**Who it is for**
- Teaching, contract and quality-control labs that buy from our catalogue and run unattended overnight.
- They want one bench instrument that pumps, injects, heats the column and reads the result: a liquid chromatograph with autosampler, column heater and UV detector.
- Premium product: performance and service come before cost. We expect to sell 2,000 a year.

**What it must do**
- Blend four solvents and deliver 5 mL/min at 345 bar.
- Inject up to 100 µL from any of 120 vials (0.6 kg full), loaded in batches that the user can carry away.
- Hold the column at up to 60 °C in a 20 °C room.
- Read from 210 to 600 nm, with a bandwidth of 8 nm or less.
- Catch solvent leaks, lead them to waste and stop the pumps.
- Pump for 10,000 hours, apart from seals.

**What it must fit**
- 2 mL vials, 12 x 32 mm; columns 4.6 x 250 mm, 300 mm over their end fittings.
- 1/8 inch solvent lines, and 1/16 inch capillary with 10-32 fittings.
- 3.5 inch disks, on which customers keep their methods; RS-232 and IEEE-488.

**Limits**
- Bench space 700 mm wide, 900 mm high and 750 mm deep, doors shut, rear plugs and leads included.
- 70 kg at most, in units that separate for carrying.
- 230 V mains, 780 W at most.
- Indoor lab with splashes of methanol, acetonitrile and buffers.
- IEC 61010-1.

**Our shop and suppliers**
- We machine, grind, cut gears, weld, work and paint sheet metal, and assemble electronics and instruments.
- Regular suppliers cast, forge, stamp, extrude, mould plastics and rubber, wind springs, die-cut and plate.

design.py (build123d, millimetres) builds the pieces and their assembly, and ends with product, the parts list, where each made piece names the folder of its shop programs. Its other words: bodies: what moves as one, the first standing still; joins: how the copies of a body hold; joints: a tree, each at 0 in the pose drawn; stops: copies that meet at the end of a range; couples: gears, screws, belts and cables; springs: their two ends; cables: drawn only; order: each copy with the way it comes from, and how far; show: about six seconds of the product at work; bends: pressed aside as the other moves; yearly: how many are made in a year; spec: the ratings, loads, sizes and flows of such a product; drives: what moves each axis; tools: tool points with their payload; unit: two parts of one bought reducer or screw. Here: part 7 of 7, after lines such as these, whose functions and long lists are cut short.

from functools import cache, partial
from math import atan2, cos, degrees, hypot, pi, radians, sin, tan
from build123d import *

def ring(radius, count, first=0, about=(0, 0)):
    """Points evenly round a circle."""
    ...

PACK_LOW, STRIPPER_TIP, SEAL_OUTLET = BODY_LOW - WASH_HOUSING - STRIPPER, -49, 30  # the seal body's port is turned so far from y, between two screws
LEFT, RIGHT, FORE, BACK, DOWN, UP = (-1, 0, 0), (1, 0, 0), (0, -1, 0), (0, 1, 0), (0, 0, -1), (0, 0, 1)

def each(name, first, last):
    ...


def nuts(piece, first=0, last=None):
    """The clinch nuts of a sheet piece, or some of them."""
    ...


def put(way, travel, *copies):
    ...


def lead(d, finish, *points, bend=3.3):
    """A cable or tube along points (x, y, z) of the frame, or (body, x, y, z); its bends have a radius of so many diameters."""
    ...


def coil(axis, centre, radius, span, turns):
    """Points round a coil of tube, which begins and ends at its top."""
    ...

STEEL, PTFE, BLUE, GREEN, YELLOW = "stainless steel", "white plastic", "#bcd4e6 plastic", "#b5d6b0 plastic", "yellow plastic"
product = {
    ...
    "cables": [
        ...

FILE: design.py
        lead(1.6, PTFE, (155, 127, 81), (155, 127, 55), (270, 127, 55), (270, 66, 55), (270, 66, 5), (284, 42, 0.8), (321, 12, 0.8), (343, -80, 0.8)),  # vent valve to waste
        lead(1.6, STEEL, (141, 125, 95), (132, 125, 95), (132, 125, 153), (155, 117, 153), (155, 117, 144.5)),  # to the filter
        lead(1.6, STEEL, (155, 103, 138), (155, 96, 138), (154, 96, 160), (154, 502, 160), (276, 502, 160), (276, 502, 362), (354, 502, 362), (354, 366, 362), (353, 366, 400), (353, 360, 400)),  # to the loop valve
        lead(1.6, STEEL, (353, 330, 400), (353, 324, 400), (354, 324, 418), (354, 492, 418), (355, 492, 400), (355, 486, 400)),  # loop valve to transducer
        lead(1.6, YELLOW, (355, 464, 400), (355, 434, 400), (366, 434, 400), (366, 434, 428), *coil("X", (294, 412), 16, (366, 374), 3), (374, 284, 428), ("needle", 378, 246, 445), ("needle", 382.1, 224, 445), ("needle", 382.1, 224, 429.5)),  # sample loop
        lead(1.6, STEEL, (359, 475, 411), (359, 475, 424), (358, 324, 424), (370, 324, 424), (370, 324, 480), (353, 324, 480), (353, 330, 480)),  # loop to syringe valve
        lead(1.6, PTFE, (353, 360, 480), (353, 366, 480), (390, 366, 480), (390, 366, 533), (390, 76, 533), (366, 76, 533), (366, 66, 533)),  # to the syringe
        lead(1.6, PTFE, (386, 46, 533), (398, 46, 533), (398, 384, 533), (370, 384, 533), (370, 384, 400), (353, 384, 400), (353, 390, 400)),  # syringe to waste valve
        lead(1.6, PTFE, (353, 490, 480), (353, 496, 480), (354, 496, 498), (354, 426, 498), (353, 426, 480), (353, 420, 480)),  # wash pump to wash valve
        lead(2.5, PTFE, (353, 390, 480), (353, 371, 480), (382, 371, 480), (382, 371, 322), (382.1, 278, 322), (382.1, 278, 294), (382.1, 250, 294)),  # to the upper wash housing
        lead(2.5, PTFE, (382.1, 198, 290.2), (382.1, 188, 290.2), (382.1, 188, 271.3), (382.1, 198, 271.3)),  # upper to lower wash housing
        lead(1.6, STEEL, (355, 345, 385), (355, 345, 328), (422, 344, 328), (422, 384, 328), *coil("Y", (404, 318), 10, (384, 356), 7), (386, 356, 328), (386, 338, 322), (396, 338, 317), (396, 326.5, 317)),  # restrictor loop
        lead(1.6, STEEL, (371.1, 243.1, 282.7), (366, 252, 282.7), (376, 284, 282.7), (376, 284, 317), (396, 284, 317), (396, 313.5, 317)),  # seal pack to bypass tee
        lead(1.6, STEEL, (396, 320, 333.5), (396, 320, 341), (426, 320, 341), (426, 130, 341), (414, 110, 330), (414, 87, 320), (452, 87, 320), (451, 82, 262), (477, 90, 206), (488, 102, 196), (494, 106, 183), (520, 140, 183), (551, 179, 183), (551, 179, 230)),  # bypass tee to column
        lead(2.5, PTFE, (382.1, 250, 275.1), (382.1, 290, 275.1), (382.1, 290, 310), (322, 290, 310), (322, 498, 310), (266, 498, 310), (266, 498, 80), (266, 160, 80), (276, 128, 80), (276, 128, 48), (265, 66, 48), (265, 66, 8), (277, 40, 4.5), (316, 8, 1.3), (337, -80, 1.3)),  # needle wash waste
        lead(1.6, PTFE, (353, 420, 400), (353, 426, 400), (354, 426, 366), (354, 510, 366), (354, 510, 328), (270, 510, 328), (270, 510, 44), (270, 66, 44), (270, 66, 6), (280, 40, 0.8), (318, 10, 0.8), (340, -80, 0.8)),  # waste
        lead(3.2, PTFE, (155, 235, 74.5), (155, 220, 74.5), (196, 220, 74.5), (196, 180, 96), (196, 50, 96), (72, 50, 95), (72, 75, 95)),  # to the primary seal wash
        lead(3.2, PTFE, (88, 75, 95), (88, 62, 95), (88, 62, 120), (222, 62, 120), (222, 62, 95), (222, 75, 95)),  # to the accumulator seal wash
        lead(3.2, PTFE, (238, 75, 95), (238, 63, 95), (238, 63, 56), (258, 68, 40), (258, 68, 7), (268, 36, 6), (290, 0, 5), (284, -40, 1.6), (280, -85, 1.6)),  # seal wash waste
        lead(1.6, PTFE, (551, 179, 530), (551, 179, 540), (510, 165, 540), (462, 165, 540), (462, 190, 480), (462, 190, 410), (446.5, 148, 410), (446.5, 60, 400), (449, -6, 400), (397, -12, 419), (335, -14, 444), (281, -14, 498), (234, -14, 553), (202, -14, 575), (190, -2.5, 590), (190, -2.5, 610), (184, 20, 649), (184, 52, 649), bend=12),  # column to flow cell
        lead(1.6, PTFE, (192, 52, 649), (192, 20, 649), (197, -2.5, 610), (197, -2.5, 590), (227, -20, 566), (254, -20, 548), (307, -20, 503), (368, -22, 456), (402, -25, 405), (445, -30, 320), (491, -40, 220), (516, -60, 105), (536, -86, 0.8), (545, -140, 0.8), bend=60),  # flow cell to waste
        # Drain hoses
        lead(8, PTFE, (285, 110, 171.5), (285, 110, 21)),  # liner to leak tray
        lead(8, PTFE, (410, 476, 291.5), (410, 476, 150), (406, 107, 125), (406, 107, 21)),  # valve tray to leak tray
        lead(8, PTFE, (333, 87, 575), (333, 87, 547), (420, 97, 545), (420, 320, 535), (420, 320, 306)),  # spill tray to valve tray
        lead(8, PTFE, (372, 118, 5), (372, 700, 4)),  # leak tray to waste
        lead(8, PTFE, (530, 183, 162), (530, 183, 116), (386, 183, 112.5), (386, 101, 110), (386, 101, 21)),  # drip tray to leak tray
    ],
    # The user loads carousels and vials through the sample door, and fits the column; here they go in as the product is built
    "order": [
        {"put": ["Base pan-1"]},
        put(UP, 8, *nuts("base pan", 0, 4)),
        put(DOWN, 8, *nuts("base pan", 4)),
        put(DOWN, 12, *each("Pump board standoff", 1, 4)),
        put(DOWN, 20, *each("Foot", 1, 4)),
        put(DOWN, 12, *each("Foot screw", 1, 4)),
        put(UP, 30, "Driver board-1"),
        put(UP, 10, *each("Driver board screw", 1, 4)),
        put(UP, 40, "Leak tray-1"),
        put(DOWN, 15, "Drain elbow-1"),
        put(UP, 20, "Leak sensor-1"),
        put(UP, 18, *each("Leak sensor screw", 1, 2)),
        put(UP, 60, "Proportioning valve-1"),
        put(UP, 18, *each("Proportioning valve screw, thread lock", 1, 2)),
        {"group": "pump tray", "steps": [
            {"put": ["Pump tray-1"]},
            put(DOWN, 8, *nuts("pump tray")),
            {"group": "vent bracket", "steps": [
                {"put": ["Vent bracket-1"]},
                put(BACK, 8, *nuts("vent bracket")),
                put(FORE, 60, "Vent valve-1"),
                put(FORE, 10, *each("Vent valve screw", 1, 2)),
                put(FORE, 60, "In-line filter-1"),
                put(FORE, 10, *each("In-line filter screw", 1, 2)),
            ]},
            put(UP, 160, "@vent bracket"),
            put(UP, 10, *each("Chassis screw", 1, 2)),

            {"group": "primary pump drive", "steps": [
                {"put": ["Pump housing-1"]},
                {"group": "primary screw unit", "steps": [
                    {"put": ["Bearing cartridge-1"]},
                    put(FORE, 60, "Thrust bearing outer ring-1", "Thrust bearing inner ring-1"),
                    put(FORE, 60, "Thrust bearing outer ring-3", "Thrust bearing inner ring-3"),
                    put(FORE, 15, "Circlip-1"),
                    {"group": "primary ram", "steps": [
                        {"put": ["Pump ram-1"]},
                        put(BACK, 40, "Ball nut-1", "Ball screw-1"),
                        put(FORE, 20, "Plunger-1"),
                    ]},
                    put(FORE, 80, "@primary ram"),
                    put(BACK, 50, "Ball screw lock nut, thread lock-1"),
                    {"group": "primary pump motor", "steps": [
                        {"put": ["Pump motor-1", "Pump rotor-1"]},
                        put(FORE, 20, "Pump coupling-1"),
                        put(UP, 15, "Clamp screw-1"),
                    ]},
                    put(BACK, 60, "@primary pump motor"),
                ]},
                put(BACK, 160, "@primary screw unit"),
                put(BACK, 16, *each("Pump motor screw, thread lock", 1, 4)),
                put(UP, 40, "Clamp screw-2"),
                put(UP, 25, "Ram guide pin-1"),
                put(UP, 20, "Pump home switch-1"),
                put(UP, 10, *each("Home switch screw", 1, 2)),
                {"group": "primary pump nose", "steps": [
                    {"put": ["Pump nose-1"]},
                    put(FORE, 35, "Ram bush-1"),
                    put(FORE, 12, "Nose dowel-1"),
                ]},
                put(FORE, 60, "@primary pump nose"),
                put(FORE, 16, *each("Pump nose screw", 1, 4)),
                {"group": "primary seal wash", "steps": [
                    {"put": ["Seal wash housing-1"]},
                    put(BACK, 15, "Wash seal-1"),
                    put(BACK, 15, "Backup ring-1"),
                    put(FORE, 8, *each("Face seal", 1, 2)),
                    put(FORE, 10, "Head dowel-1"),
                ]},
                put(FORE, 40, "@primary seal wash"),
                {"group": "primary pump head", "steps": [
                    {"put": ["Pump head-1"]},
                    put(BACK, 10, "Plunger seal-1"),
                    put(BACK, 10, "Seal backup ring-1"),
                ]},
                put(FORE, 30, "@primary pump head"),
                put(FORE, 60, "Head nut-1"),
                put(DOWN, 15, "Check valve-1"),
                put(UP, 12, "Head fitting-1"),
                put(FORE, 12, *each("Wash fitting", 1, 2)),
            ]},
            put(UP, 100, "@primary pump drive"),
            {"group": "accumulator pump drive", "steps": [
                {"put": ["Pump housing-2"]},
                {"group": "accumulator screw unit", "steps": [
                    {"put": ["Bearing cartridge-2"]},
                    put(FORE, 60, "Thrust bearing outer ring-2", "Thrust bearing inner ring-2"),
                    put(FORE, 60, "Thrust bearing outer ring-4", "Thrust bearing inner ring-4"),
                    put(FORE, 15, "Circlip-2"),
                    {"group": "accumulator ram", "steps": [
                        {"put": ["Pump ram-2"]},
                        put(BACK, 40, "Ball nut-2", "Ball screw-2"),
                        put(FORE, 20, "Plunger-2"),
                    ]},
                    put(FORE, 80, "@accumulator ram"),
                    put(BACK, 50, "Ball screw lock nut, thread lock-2"),
                    {"group": "accumulator pump motor", "steps": [
                        {"put": ["Pump motor-2", "Pump rotor-2"]},
                        put(FORE, 20, "Pump coupling-2"),
                        put(UP, 15, "Clamp screw-3"),
                    ]},
                    put(BACK, 60, "@accumulator pump motor"),
                ]},
                put(BACK, 160, "@accumulator screw unit"),
                put(BACK, 16, *each("Pump motor screw, thread lock", 5, 8)),
                put(UP, 40, "Clamp screw-4"),
                put(UP, 25, "Ram guide pin-2"),
                put(UP, 20, "Pump home switch-2"),
                put(UP, 10, *each("Home switch screw", 3, 4)),
                {"group": "accumulator pump nose", "steps": [
                    {"put": ["Pump nose-2"]},
                    put(FORE, 35, "Ram bush-2"),
                    put(FORE, 12, "Nose dowel-2"),
                ]},
                put(FORE, 60, "@accumulator pump nose"),
                put(FORE, 16, *each("Pump nose screw", 5, 8)),
                {"group": "accumulator seal wash", "steps": [
                    {"put": ["Seal wash housing-2"]},
                    put(BACK, 15, "Wash seal-2"),
                    put(BACK, 15, "Backup ring-2"),
                    put(FORE, 8, *each("Face seal", 3, 4)),
                    put(FORE, 10, "Head dowel-2"),
                ]},
                put(FORE, 40, "@accumulator seal wash"),
                {"group": "accumulator pump head", "steps": [
                    {"put": ["Pump head-2"]},
                    put(BACK, 10, "Plunger seal-2"),
                    put(BACK, 10, "Seal backup ring-2"),
                ]},
                put(FORE, 30, "@accumulator pump head"),
                put(FORE, 60, "Head nut-2"),
                put(DOWN, 15, "Check valve-2"),
                put(UP, 12, "Head fitting-2"),
                put(FORE, 12, *each("Wash fitting", 3, 4)),
            ]},
            put(UP, 100, "@accumulator pump drive"),
            put(DOWN, 14, *each("Pump foot screw, thread lock", 1, 2)),
            put(DOWN, 14, *each("Pump foot screw, thread lock", 3, 4)),
            put(UP, 60, *each("Pump transducer", 1, 2)),
            put(UP, 10, *each("Pump transducer screw, thread lock", 1, 4)),
            put(UP, 60, "Seal wash pump-1"),
            put(UP, 10, *each("Seal wash pump screw, thread lock", 1, 2)),
        ]},
        put(UP, 200, "@pump tray"),
        put(UP, 10, *each("Pump tray screw, thread lock", 1, 4)),
        {"group": "degasser tray", "steps": [
            {"put": ["Degasser tray-1"]},
            put(DOWN, 8, *nuts("degasser tray")),
            put(UP, 60, "Degasser-1"),
            put(UP, 10, *each("Degasser screw", 1, 2)),
            put(UP, 60, "Vacuum pump-1"),
            put(UP, 10, *each("Vacuum pump screw, thread lock", 1, 2)),
        ]},
        put(UP, 160, "@degasser tray"),
        put(UP, 10, *each("Degasser tray screw, thread lock", 1, 4)),
        {"group": "rear panel", "steps": [
            {"put": ["Rear panel-1"]},
            put(FORE, 8, *nuts("rear panel")),
            put(FORE, 30, "Mains inlet-1"),
            put(BACK, 15, "Inlet plate-1"),
            put(BACK, 10, *each("Mains inlet screw", 1, 2)),
            put(FORE, 30, "Signal terminals-1"),
            put(BACK, 10, *each("Signal terminals screw", 1, 2)),
            put(FORE, 30, "Bus socket-1"),
            put(BACK, 10, *each("Bus socket screw", 1, 2)),
            put(FORE, 30, *each("Serial socket", 1, 2)),
            put(BACK, 10, *each("Serial socket screw", 1, 4)),
            put(FORE, 30, "Heater socket-1"),
            put(BACK, 10, *each("Rear panel screw", 1, 2)),
            put(FORE, 40, "Fan-1"),
            put(BACK, 40, *each("Fan screw", 1, 4)),
            put(FORE, 12, *each("Fan nut", 1, 4)),
            put(BACK, 16, "Earth stud-1"),
            put(FORE, 14, "Earth lug-1"),
            put(FORE, 14, "Earth nut-1"),
        ]},
        put(BACK, 120, "@rear panel"),
        put(LEFT, 10, "Rear base rivet-1"),
        put(RIGHT, 10, "Rear base rivet-2"),
        put(BACK, 10, *each("Rear base rivet", 3, 4)),
        {"group": "deck", "steps": [
            {"put": ["Deck-1"]},
            put(UP, 8, *nuts("deck", 0, 4)),
            put(DOWN, 8, *nuts("deck", 4)),
            put(DOWN, 10, *each("Injector nut", 1, 2)),
            {"group": "lift", "steps": [
                {"put": ["Outer housing-1"]},
                put(DOWN, 12, *each("Dowel", 1, 2)),
                {"group": "lift housing", "steps": [
                    {"put": ["Lift housing-1"]},
                    put(FORE, 12, *each("Switch insert", 1, 2)),
                    put(UP, 60, "Spindle bearing outer ring-1", "Spindle bearing inner ring-1"),
                    put(UP, 60, "Spindle bearing outer ring-2", "Spindle bearing inner ring-2"),
                    {"group": "spindle", "steps": [
                        {"put": ["Spindle-1"]},
                        put(DOWN, 45, "Tip spring-1"),
                        put(DOWN, 30, "Drive tip-1"),
                        put(FORE, 15, "Tip key-1"),
                        put(RIGHT, 20, "Drive pin-1"),
                    ]},
                    put(DOWN, 60, "@spindle"),
                    {"group": "carousel code wheel", "steps": [
                        {"put": ["Wheel hub-1"]},
                        put(UP, 10, "Carousel wheel-1"),
                        put(UP, 10, *each("Wheel screw, thread lock", 1, 2)),
                    ]},
                    put(UP, 70, "@carousel code wheel"),
                    put(FORE, 10, "Hub set screw, thread lock-1"),
                    {"group": "spindle motor", "steps": [
                        {"put": ["Spindle motor-1", "Spindle motor shaft-1"]},
                        put(DOWN, 20, "Spindle coupling-1"),
                        put(RIGHT, 15, "Spindle clamp screw-2"),
                    ]},
                    put(UP, 50, "@spindle motor"),
                    put(UP, 70, "Lift cap-1"),
                    put(UP, 70, *each("Lift cap screw", 1, 3)),
                    put(RIGHT, 35, "Spindle clamp screw-1"),
                ]},
                put(UP, 200, "@lift housing"),
                put(UP, 20, "Lift plate-1"),
                put(UP, 10, "Lift grommet-1"),
                put(UP, 12, *each("Lift plate screw", 1, 3)),
                put(UP, 30, "Lift motor-1", "Lift motor rod-1"),
                put(UP, 10, *each("Lift motor screw, thread lock", 1, 2)),
                put(BACK, 25, "Lift guide pin-1"),
                put(FORE, 20, "Carousel home switch-1"),
                put(FORE, 10, *each("Home switch screw", 5, 6)),
            ]},
            put(UP, 80, "@lift"),
            put(DOWN, 12, *each("Outer housing screw", 1, 3)),
            {"group": "lift bracket", "steps": [
                {"put": ["Lift bracket-1"]},
                put(FORE, 8, *nuts("lift bracket")),
            ]},
            put(UP, 200, "@lift bracket"),
            put(UP, 10, *each("Lift bracket screw", 1, 2)),
            put(BACK, 20, "Lift home switch-1"),
            put(BACK, 10, *each("Home switch screw", 7, 8)),
            {"group": "carrier shaft", "steps": [
                {"put": ["Carrier housing-1"]},
                put(UP, 60, "Carrier bearing outer ring-1", "Carrier bearing inner ring-1"),
                put(UP, 60, "Carrier bearing outer ring-2", "Carrier bearing inner ring-2"),
                put(DOWN, 70, "Carrier shaft-1"),
            ]},
            put(UP, 70, "@carrier shaft"),
            put(UP, 12, *each("Carrier housing screw", 1, 3)),
            {"group": "carrier code wheel", "steps": [
                {"put": ["Wheel hub-2"]},
                put(UP, 10, "Carrier wheel-1"),
                put(UP, 10, *each("Wheel screw, thread lock", 3, 4)),
            ]},
            put(UP, 70, "@carrier code wheel"),
            put(FORE, 10, "Hub set screw, thread lock-2"),
            {"group": "carrier drive", "steps": [
                {"put": ["Drive frame-1"]},
                put(RIGHT, 8, *nuts("drive frame")),
                put(UP, 40, "Carrier motor-1", "Carrier motor shaft-1"),
                put(DOWN, 10, *each("Carrier motor screw, thread lock", 1, 4)),
                put(DOWN, 60, "Carrier coupling-1"),
                put(BACK, 15, "Clamp screw-6"),
            ]},
            put(UP, 200, "@carrier drive"),
            put(UP, 10, *each("Drive frame screw", 1, 4)),
            put(BACK, 15, "Clamp screw-5"),
            put(LEFT, 20, "Carrier home switch-1"),
            put(LEFT, 10, *each("Home switch screw", 9, 10)),
            put(UP, 60, "Reed switch-1"),
            put(UP, 10, *each("Reed switch screw", 1, 2)),
            {"group": "injector", "steps": [
                {"put": ["Injector base-1"]},
                put(UP, 40, *each("Guide rod", 1, 2)),
                put(UP, 140, *each("Stop collar", 1, 2)),
                put(UP, 20, "Screw bearing outer ring-1", "Screw bearing inner ring-1"),
                put(UP, 20, "Bearing keeper-1"),
                put(UP, 12, *each("Bearing keeper screw", 1, 2)),
                {"group": "needle slide", "steps": [
                    {"put": ["Needle slide-1"]},
                    put(UP, 30, *each("Slide bush", 1, 2)),
                    put(UP, 35, "Needle tee-1"),
                    put(FORE, 15, "Needle flag-1"),
                    put(UP, 110, "Needle nut-1", "Needle lead screw-1"),
                    put(UP, 14, *each("Needle nut screw", 1, 2)),
                    put(DOWN, 20, "Needle-1"),
                    put(UP, 12, "Loop fitting-1"),
                ]},
                put(UP, 200, "@needle slide"),
                put(DOWN, 25, "Journal nut, thread lock-1"),
                {"group": "needle motor", "steps": [
                    {"put": ["Motor plate-1"]},
                    put(DOWN, 10, *each("Needle motor nut", 1, 4)),
                    put(UP, 30, "Needle motor-1", "Needle rotor-1"),
                    put(UP, 14, *each("Needle motor screw, thread lock", 1, 4)),
                    put(DOWN, 30, "Needle coupling-1"),
                    put(RIGHT, 15, "Clamp screw-8"),
                ]},
                put(UP, 160, "@needle motor"),
                put(UP, 14, *each("Guide rod screw", 1, 2)),
                put(RIGHT, 15, "Clamp screw-7"),
                put(FORE, 20, *each("Needle home switch", 1, 2)),
                put(FORE, 10, *each("Home switch screw", 11, 14)),
                {"group": "upper retainer", "steps": [
                    {"put": ["Seal retainer-1"]},
                    put(UP, 25, "Needle guide-1"),
                ]},
                put(DOWN, 55, "@upper retainer"),
                {"group": "upper wash housing", "steps": [
                    {"group": "upper brazing", "steps": [
                        {"put": ["Wash housing-1"]},
                        put(FORE, 12, "Wash stub-1"),
                        put(BACK, 12, "Wash stub-2"),
                    ]},
                    {"put": ["@upper brazing"]},
                    put(UP, 10, "Needle seal-1"),
                ]},
                put(DOWN, 35, "@upper wash housing"),
                {"group": "seal body", "steps": [
                    {"put": ["Seal body-1"]},
                    put(UP, 10, "Needle seal-2"),
                    put(DOWN, 10, "Needle seal-3"),
                    put((*ring(1, 1, 90 + SEAL_OUTLET)[0], 0), 12, "Port fitting-1"),
                ]},
                put(DOWN, 35, "@seal body"),
                {"group": "lower wash housing", "steps": [
                    {"group": "lower brazing", "steps": [
                        {"put": ["Wash housing-2"]},
                        put(BACK, 12, "Wash stub-3"),
                        put(FORE, 12, "Wash stub-4"),
                    ]},
                    {"put": ["@lower brazing"]},
                    put(DOWN, 10, "Wash septum-1"),
                ]},
                put(DOWN, 20, "@lower wash housing"),
                put(DOWN, 20, "Vial stripper-1"),
                put(DOWN, 54, *each("Seal pack screw", 1, 3)),
            ]},
            put(UP, 260, "@injector"),
            put(UP, 16, *each("Injector screw", 1, 2)),
            put(UP, 20, "Valve tray-1"),
            put(UP, 60, "Bypass tee-1"),
            put(UP, 18, *each("Bypass tee screw", 1, 2)),
            {"group": "syringe drive", "steps": [
                {"put": ["Syringe bracket-1"]},
                put(RIGHT, 8, *nuts("syringe bracket")),
                put(DOWN, 10, *each("Flange bearing nut", 1, 2)),
                put(UP, 30, "Syringe motor-1", "Syringe rotor-1"),
                put(DOWN, 10, *each("Syringe motor screw, thread lock", 1, 4)),
                put(DOWN, 30, "Syringe pinion-1"),
                put((0.156, -0.988, 0.0), 9, "Pinion set screw, thread lock-1"),
                put(UP, 30, "Flange bearing-1", "Flange bearing ring-1"),
                put(UP, 14, *each("Flange bearing screw", 1, 2)),
                {"group": "syringe", "steps": [
                    {"put": ["Port block-1"]},
                    put(DOWN, 20, "Syringe barrel-1", "Syringe plunger-1"),
                    put(BACK, 12, "Port fitting-2"),
                    put(RIGHT, 12, "Port fitting-3"),
                ]},
                put(UP, 150, "@syringe"),
                put(DOWN, 10, *each("Port block screw", 1, 2)),
                {"group": "syringe carriage", "steps": [
                    {"put": ["Syringe carriage-1"]},
                    put(LEFT, 25, "Syringe flag-1"),
                    put(UP, 100, "Syringe nut-1", "Syringe lead screw-1"),
                    put(UP, 14, *each("Syringe nut screw", 1, 2)),
                    put(UP, 50, "Syringe gear-1"),
                    put(FORE, 10, "Gear set screw, thread lock-1"),
                ]},
                put(DOWN, 240, "@syringe carriage"),
                put(FORE, 8, "Bearing set screw, thread lock-1"),
                put(DOWN, 15, "Plunger thumb nut-1"),
                put(DOWN, 220, "Syringe rod-1"),
                put(UP, 12, "Syringe rod screw-1"),
                put(DOWN, 40, "Syringe foot-1"),
                put(LEFT, 16, *each("Syringe foot screw", 1, 2)),
                put(LEFT, 20, "Syringe home switch-1"),
                put(LEFT, 12, *each("Syringe home switch screw", 1, 2)),
            ]},
            put(UP, 260, "@syringe drive"),
            put(UP, 10, *each("Syringe bracket screw", 1, 2)),
            {"group": "valve bulkhead", "steps": [
                {"put": ["Valve bulkhead-1"]},
                put(LEFT, 8, *nuts("valve bulkhead", 0, 12)),
                put(FORE, 8, *nuts("valve bulkhead", 12)),
                put(RIGHT, 12, *each("Upper board standoff", 1, 8)),
                put(RIGHT, 60, *each("High-pressure valve", 1, 2), *each("Injector valve", 1, 2)),
                put(RIGHT, 10, *each("Injector valve screw, thread lock", 1, 8)),
                put(RIGHT, 60, "Loop transducer-1"),
                put(RIGHT, 10, *each("Loop transducer screw", 1, 2)),
                put(RIGHT, 60, "Needle wash pump-1"),
                put(RIGHT, 10, *each("Needle wash pump screw, thread lock", 1, 2)),
                put(LEFT, 30, *each("Driver board", 2, 3)),
                put(LEFT, 10, *each("Driver board screw", 5, 12)),
            ]},
            put(UP, 300, "@valve bulkhead"),
            {"group": "board bulkhead", "steps": [
                {"put": ["Board bulkhead-1"]},
                put(FORE, 8, *nuts("board bulkhead")),
                put(RIGHT, 12, *each("Processor standoff", 1, 9)),
                put(LEFT, 30, "Processor board-1"),
                put(LEFT, 10, *each("Processor board screw", 1, 9)),
            ]},
            put(UP, 300, "@board bulkhead"),
            put(UP, 10, *each("Bulkhead screw", 1, 6)),
            put(UP, 60, "Power supply-1"),
            put(UP, 10, *each("Power supply screw", 1, 2)),
            {"group": "disk drive", "steps": [
                {"put": ["Disk bracket-1"]},
                put(UP, 30, "Disk drive-1"),
                put(LEFT, 10, *each("Disk drive screw", 1, 2)),
                put(RIGHT, 10, *each("Disk drive screw", 3, 4)),
            ]},
            put(UP, 100, "@disk drive"),
            put(UP, 10, *each("Disk bracket screw", 1, 2)),
            {"group": "carrier", "steps": [
                {"put": ["Carrier-1"]},
                put(RIGHT, 22, "Carrier key pin-1"),
                put(UP, 70, "Carousel B-1"),
                put(UP, 40, "Carousel magnet-1"),
                put(UP, 13, "Magnet screw-1"),
                put(UP, 70, "Carousel C-1"),
                put(UP, 40, "Carousel magnet-2"),
                put(UP, 13, "Magnet screw-2"),
                put(UP, 70, "Carousel D-1"),
                put(UP, 40, "Carousel magnet-3"),
                put(UP, 13, "Magnet screw-3"),
                put(UP, 70, "Carousel E-1"),
                put(UP, 40, "Carousel magnet-4"),
                put(UP, 13, "Magnet screw-4"),
                put(UP, 70, "Carousel A-1"),
                put(UP, 40, "Carousel magnet-5"),
                put(UP, 13, "Magnet screw-5"),
                put(UP, 40, *each("Vial", 1, 24)),
            ]},
            put(DOWN, 120, "@carrier"),
            {"group": "liner", "steps": [
                {"put": ["Liner-1"]},
                put(DOWN, 20, "Drain nipple-1"),
                {"group": "carrier bridge", "steps": [
                    {"put": ["Carrier bridge-1"]},
                    put(RIGHT, 8, *nuts("carrier bridge", 0, 2)),
                    put(LEFT, 8, *nuts("carrier bridge", 2)),
                ]},
                put(DOWN, 130, "@carrier bridge"),
                put(UP, 130, "Bearing pad-1", "Vial anvil-1"),
                put(DOWN, 16, *each("Pad screw", 1, 2)),
            ]},
            put(DOWN, 140, "@liner"),
            put(DOWN, 10, *each("Liner screw", 1, 4)),
            put(LEFT, 10, *each("Chassis screw", 3, 4)),
            put(RIGHT, 10, *each("Chassis screw", 5, 6)),
        ]},
        put(FORE, 600, "@deck"),
        put(LEFT, 10, "Rear deck rivet-1"),
        put(RIGHT, 10, "Rear deck rivet-2"),
        put(BACK, 10, *each("Rear deck rivet", 3, 4)),
        put(BACK, 10, *each("Bulkhead screw", 7, 8)),
        {"group": "front", "steps": [
            {"put": ["Front frame-1"]},
            put(RIGHT, 8, *nuts("front frame", 0, 2)),
            put(LEFT, 8, *nuts("front frame", 2, 4)),
            put(BACK, 8, *nuts("front frame", 4, 10), *nuts("front frame", 11)),
            put(FORE, 8, *nuts("front frame", 10, 11)),
            put(BACK, 60, "Sill bar-1"),
            put(LEFT, 14, *each("Sill bar screw", 1, 3)),
            put(RIGHT, 14, *each("Sill bar screw", 4, 6)),
            put(LEFT, 30, "Mains switch-1"),
            put(FORE, 60, "Door sensor-1"),
            put(FORE, 10, *each("Door sensor screw", 1, 2)),
            put(FORE, 30, "Bay frame-1"),
            put(FORE, 10, *each("Bay frame screw", 1, 6)),
            put(FORE, 60, "Syringe door switch-1"),
            put(FORE, 10, *each("Syringe door switch screw", 1, 2)),
            {"group": "console", "steps": [
                {"put": ["Console-1"]},
                put(BACK, 12, *each("Insert", 1, 4)),
                put(FORE, 30, "Console key board-1"),
                put((0.0, -0.978, 0.208), 30, "Console key mat-1"),
                put((0.0, -0.978, 0.208), 30, "Console overlay-1"),
                put((0.0, 0.978, -0.208), 25, "Console display-1"),
            ]},
            put(FORE, 100, "@console"),
            put(BACK, 12, *each("Console screw", 1, 4)),
            {"group": "disk panel", "steps": [
                {"put": ["Disk panel-1"]},
                put(BACK, 12, *each("Insert", 5, 8)),
            ]},
            put(FORE, 100, "@disk panel"),
            put(BACK, 12, *each("Disk panel screw", 1, 4)),
            {"group": "middle cover", "steps": [
                {"put": ["Middle cover-1"]},
                put(BACK, 12, *each("Insert", 9, 12)),
            ]},
            put(FORE, 100, "@middle cover"),
            put(BACK, 12, *each("Middle cover screw", 1, 4)),
            {"group": "sample door", "steps": [
                {"put": ["Sample door-1"]},
                put(BACK, 12, *each("Insert", 13, 14)),
                put(BACK, 30, "Sample door hinge-1", "Sample door hinge leaf-1"),
                put(BACK, 12, *each("Sample door hinge screw", 1, 2)),
            ]},
            put(FORE, 100, "@sample door"),
            put(BACK, 20, *each("Sample door frame screw", 1, 2)),
            {"group": "lower door", "steps": [
                {"put": ["Lower door-1"]},
                put(BACK, 12, *each("Insert", 15, 16)),
                put(BACK, 30, "Lower door hinge-1", "Lower door hinge leaf-1"),
                put(BACK, 12, *each("Lower door hinge screw", 1, 2)),
            ]},
            put(FORE, 100, "@lower door"),
            put(BACK, 12, *each("Lower door frame screw", 1, 2)),
        ]},
        put(FORE, 200, "@front"),
        put(LEFT, 10, "Front rivet-1", "Front rivet-5"),
        put(RIGHT, 10, "Front rivet-2", "Front rivet-6"),
        put(FORE, 10, *each("Front rivet", 3, 4), *each("Front rivet", 7, 8)),
        put(BACK, 10, "Syringe stay screw-1"),
        put(FORE, 60, "Tube comb-1"),
        {"group": "grille", "steps": [
            {"put": ["Grille door-1"]},
            put(BACK, 12, *each("Grille magnet", 1, 2)),
        ]},
        put(FORE, 100, "@grille"),
        put(LEFT, 10, "Front contact strip-1"),
        put(RIGHT, 10, "Front contact strip-2"),
        put(LEFT, 10, "Rear contact strip-1"),
        put(RIGHT, 10, "Rear contact strip-2"),
        {"group": "top cover", "steps": [
            {"put": ["Top cover-1"]},
            put(BACK, 8, *nuts("top cover", 0, 1)),
            put(DOWN, 8, *nuts("top cover", 1)),
        ]},
        put(UP, 40, "@top cover"),
        put(FORE, 15, "Top cover sleeve-1"),
        put(FORE, 24, "Top cover screw-1"),
        {"group": "syringe door", "steps": [
            {"put": ["Syringe door-1"]},
            put(BACK, 12, *each("Insert", 17, 18)),
            put(BACK, 30, "Syringe door hinge-1", "Syringe door hinge leaf-1"),
            put(BACK, 12, *each("Syringe door hinge screw", 1, 2)),
        ]},
        put(FORE, 100, "@syringe door"),
        {"put": [*each("Syringe door frame screw", 1, 2)], "path": [[0, 42, 0], [60, 0, 0]]},
        put(LEFT, 40, "Left panel-1"),
        {"group": "right panel", "steps": [
            {"put": ["Right panel-1"]},
            put(RIGHT, 15, *each("Heater stud", 1, 4)),
            put(LEFT, 10, *each("Heater stud screw", 1, 4)),
        ]},
        put(RIGHT, 40, "@right panel"),
        put(LEFT, 10, *each("Dimple screw", 1, 2)),
        put(RIGHT, 10, *each("Dimple screw", 3, 4)),
        put(BACK, 10, *each("Panel screw", 1, 6)),
        {"group": "rear cover", "steps": [
            {"put": ["Rear cover-1"]},
            put(FORE, 15, "Rear cover post-1"),
        ]},
        put(BACK, 10, "@rear cover"),
        put(BACK, 10, *each("Rear panel screw", 3, 6)),
        put(UP, 30, "Spill tray-1"),
        put(UP, 16, *each("Spill tray screw", 1, 2)),
        {"group": "column heater", "steps": [
            {"put": ["Heater chassis-1"]},
            put(FORE, 8, *nuts("heater chassis", 0, 2)),
            put(UP, 8, *nuts("heater chassis", 2)),
            put(LEFT, 10, "Hose grommet-1"),
            put(BACK, 15, "Heater gland-1"),
            put(FORE, 15, "Gland nut-1"),
            {"group": "heater shelf", "steps": [
                {"put": ["Heater shelf-1"]},
                put(DOWN, 8, *nuts("heater shelf")),
                put(UP, 30, "Drip tray-1"),
                put(DOWN, 17, *each("Drip tray screw", 1, 2)),
            ]},
            put(RIGHT, 170, "@heater shelf"),
            put(LEFT, 10, *each("Shelf rivet", 1, 2)),
            put(BACK, 10, "Shelf rivet-3"),
            {"group": "oven", "steps": [
                {"put": ["Oven liner-1"]},
                put(FORE, 8, *nuts("oven liner")),
                put(FORE, 80, *each("Oven end", 1, 2)),
                put(LEFT, 10, *each("Oven rivet", 3, 6)),
                put(RIGHT, 10, *each("Oven rivet", 7, 10)),
                put(LEFT, 10, "Outlet grommet-1"),
                put(RIGHT, 10, "Probe grommet-1"),
                put(RIGHT, 30, "Oven probe-1"),
                put(FORE, 80, *each("Column rail", 1, 2)),
                put(BACK, 10, *each("Rail screw", 1, 4)),
                put(FORE, 80, *each("Column clip", 1, 2)),
                put(FORE, 60, "Column-1"),
                put(BACK, 60, "Heating element-1"),
                put(BACK, 10, *each("Heating element screw", 1, 2)),
                put(BACK, 20, "Oven fan-1"),
                put(BACK, 18, *each("Oven fan screw", 1, 2)),
                {"group": "oven duct", "steps": [
                    {"put": ["Oven duct-1"]},
                    put(BACK, 10, *each("Duct grommet", 1, 2)),
                ]},
                put(BACK, 50, "@oven duct"),
                put(BACK, 10, *each("Duct screw", 1, 2)),
            ]},
            {"put": ["@oven"], "path": [[0, 0, 2], [170, 0, 0]]},
            put(UP, 10, *each("Oven screw", 1, 2)),
            put(FORE, 10, *each("Oven rivet", 1, 2)),
            {"group": "heater strip", "steps": [
                {"put": ["Heater strip-1"]},
                put(BACK, 12, *each("Insert", 19, 20)),
            ]},
            put(FORE, 50, "@heater strip"),
            {"put": [*each("Heater strip screw", 1, 2)], "path": [[0, 115, 0], [170, 0, 0]]},
            {"group": "heater door", "steps": [
                {"put": ["Heater door-1"]},
                put(BACK, 40, "Door insulation-1"),
                put(BACK, 40, "Door insulation-2"),
                put(BACK, 40, "Door pad-1"),
                put(BACK, 40, "Door pad-2"),
                put(BACK, 12, *each("Insert", 21, 22)),
                put(BACK, 30, "Heater door hinge-1", "Heater door hinge leaf-1"),
                put(BACK, 12, *each("Heater door hinge screw", 1, 2)),
            ]},
            put(FORE, 60, "@heater door"),
            put(BACK, 10, *each("Heater door frame screw", 1, 2)),
            put(UP, 30, "Roof jacket-1"),
            put(BACK, 30, "Back jacket-1"),
            {"put": ["Side jacket-1"], "path": [[-3, 0, 0], [0, 120, 0], [140, 0, 0]]},
            put(RIGHT, 40, "Side jacket-2"),
            put(RIGHT, 170, "Heater hood-1"),
            put(BACK, 10, *each("Heater hood screw", 1, 2)),
            put(DOWN, 10, *each("Heater hood screw", 3, 4)),
        ]},
        {"put": ["@column heater"], "path": [[0, 0, 12], [60, 0, 0]]},
        {"group": "detector", "steps": [
            {"put": ["Detector chassis-1"]},
            put(RIGHT, 8, *nuts("detector chassis", 0, 2)),
            put(LEFT, 8, *nuts("detector chassis", 2, 4)),
            put(UP, 8, *nuts("detector chassis", 4, 8)),
            put(DOWN, 8, *nuts("detector chassis", 8)),
            put(DOWN, 12, *each("Detector standoff", 1, 8)),
            put(DOWN, 20, *each("Detector foot", 1, 4)),
            put(DOWN, 12, *each("Foot screw", 5, 8)),
            {"group": "detector bezel", "steps": [
                {"put": ["Detector bezel-1"]},
                put(BACK, 12, *each("Insert", 23, 26)),
                put(FORE, 30, "Detector key board-1"),
                put((0.0, -0.99, 0.139), 30, "Detector key mat-1"),
                put((0.0, -0.99, 0.139), 30, "Detector overlay-1"),
                put((0.0, 0.99, -0.139), 25, "Detector display-1"),
                put(FORE, 35, "Detector switch-1"),
            ]},
            put(FORE, 70, "@detector bezel"),
            put(BACK, 12, *each("Detector bezel screw", 1, 4)),
            put(FORE, 30, "Detector inlet-1"),
            put(BACK, 10, *each("Mains inlet screw", 3, 4)),
            put(FORE, 40, "Detector fan-1"),
            put(BACK, 40, *each("Fan screw", 5, 8)),
            put(FORE, 12, *each("Fan nut", 5, 8)),
            put(BACK, 16, "Earth stud-2"),
            put(FORE, 14, "Earth lug-2"),
            put(FORE, 14, "Earth nut-2"),
            put(FORE, 30, "Detector terminals-1"),
            put(BACK, 10, *each("Signal terminals screw", 3, 4)),
            put(FORE, 30, "Serial socket-3"),
            put(BACK, 10, *each("Serial socket screw", 5, 6)),
            {"group": "optics bench", "steps": [
                {"put": ["Optics bench-1"]},
                put(UP, 90, *each("Dowel", 3, 8)),
                put(UP, 15, "Lid dowel-1", "Lid diamond pin-1"),
                put(FORE, 50, "Entrance slit-1", "Exit slit-1"),
                put(FORE, 15, *each("Lens", 1, 2)),
                put(UP, 90, *each("Mirror", 1, 2)),
                put(UP, 90, "Beam splitter-1"),
                put(UP, 12, *each("Optics screw", 1, 3)),
                put(FORE, 60, "Lamp-1"),
                put(FORE, 10, *each("Lamp screw", 1, 2)),
                put(FORE, 60, "Flow cell-1"),
                put(FORE, 10, *each("Flow cell screw", 1, 2)),
                {"group": "grating drive", "steps": [
                    {"put": ["Bench lid-1"]},
                    put(UP, 10, *each("Lid grommet", 1, 2)),
                    put(UP, 18, "Spring post-1"),
                    put(UP, 20, *each("Home probe", 1, 2)),
                    put(UP, 10, *each("Home probe screw", 1, 4)),
                    {"group": "filter drive", "steps": [
                        {"put": ["Filter bracket-1"]},
                        put(DOWN, 8, *nuts("filter bracket")),
                        put(BACK, 25, "Filter motor-1", "Filter rotor-1"),
                        put(FORE, 8, *each("Filter motor screw, thread lock", 1, 4)),
                        {"group": "filter wheel", "steps": [
                            {"put": ["Filter wheel-1"]},
                            put(BACK, 8, "Order filter-1", "Erbium filter-1", "Filter flag-1"),
                        ]},
                        put(FORE, 20, "@filter wheel"),
                        put(DOWN, 9, "Filter set screw, thread lock-1"),
                    ]},
                    put(DOWN, 20, "@filter drive"),
                    put(UP, 12, *each("Optics screw", 4, 5)),
                    put(UP, 40, "Grating motor-1", "Grating motor shaft-1"),
                    put(DOWN, 12, *each("Grating motor screw, thread lock", 1, 4)),
                    {"group": "grating holder", "steps": [
                        {"put": ["Grating holder-1"]},
                        put((0.966, 0.259, 0.0), 12, "Spring arm-1"),
                        put((-0.966, 0.259, 0.0), 12, "Grating flag-1"),
                        put((-0.259, 0.966, 0.0), 20, "Grating-1"),
                    ]},
                    put(DOWN, 25, "@grating holder"),
                    put((0.259, -0.966, 0.0), 12, "Grating set screw, thread lock-1"),
                    put(DOWN, 15, "Grating spring-1"),
                ]},
                put(UP, 90, "@grating drive"),
                put(UP, 14, *each("Bench lid screw", 1, 4)),
            ]},
            put(UP, 200, "@optics bench"),
            put(DOWN, 12, *each("Bench screw", 1, 4)),
            put(UP, 60, "Detector supply-1"),
            put(UP, 10, *each("Power supply screw", 3, 4)),
            put(UP, 60, "Lamp supply-1"),
            put(UP, 10, *each("Power supply screw", 5, 6)),
            put(UP, 30, "Driver board-4"),
            put(UP, 10, *each("Driver board screw", 13, 16)),
            put(UP, 30, "Detector board-1"),
            put(UP, 10, *each("Detector board screw", 1, 4)),
            put(UP, 200, "Detector hood-1"),
            put(LEFT, 10, *each("Detector hood screw", 1, 2)),
            put(RIGHT, 10, *each("Detector hood screw", 3, 4)),
            {"group": "detector cover", "steps": [
                {"put": ["Detector cover-1"]},
                put(BACK, 12, *each("Cover magnet", 1, 2)),
            ]},
            put(FORE, 60, "@detector cover"),
        ]},
        put(UP, 60, "@detector"),
        put(BACK, 30, "Cord connector-1"),
        put(BACK, 30, "Cord connector-2"),
        put(BACK, 30, "Heater plug-1"),
    ],
}
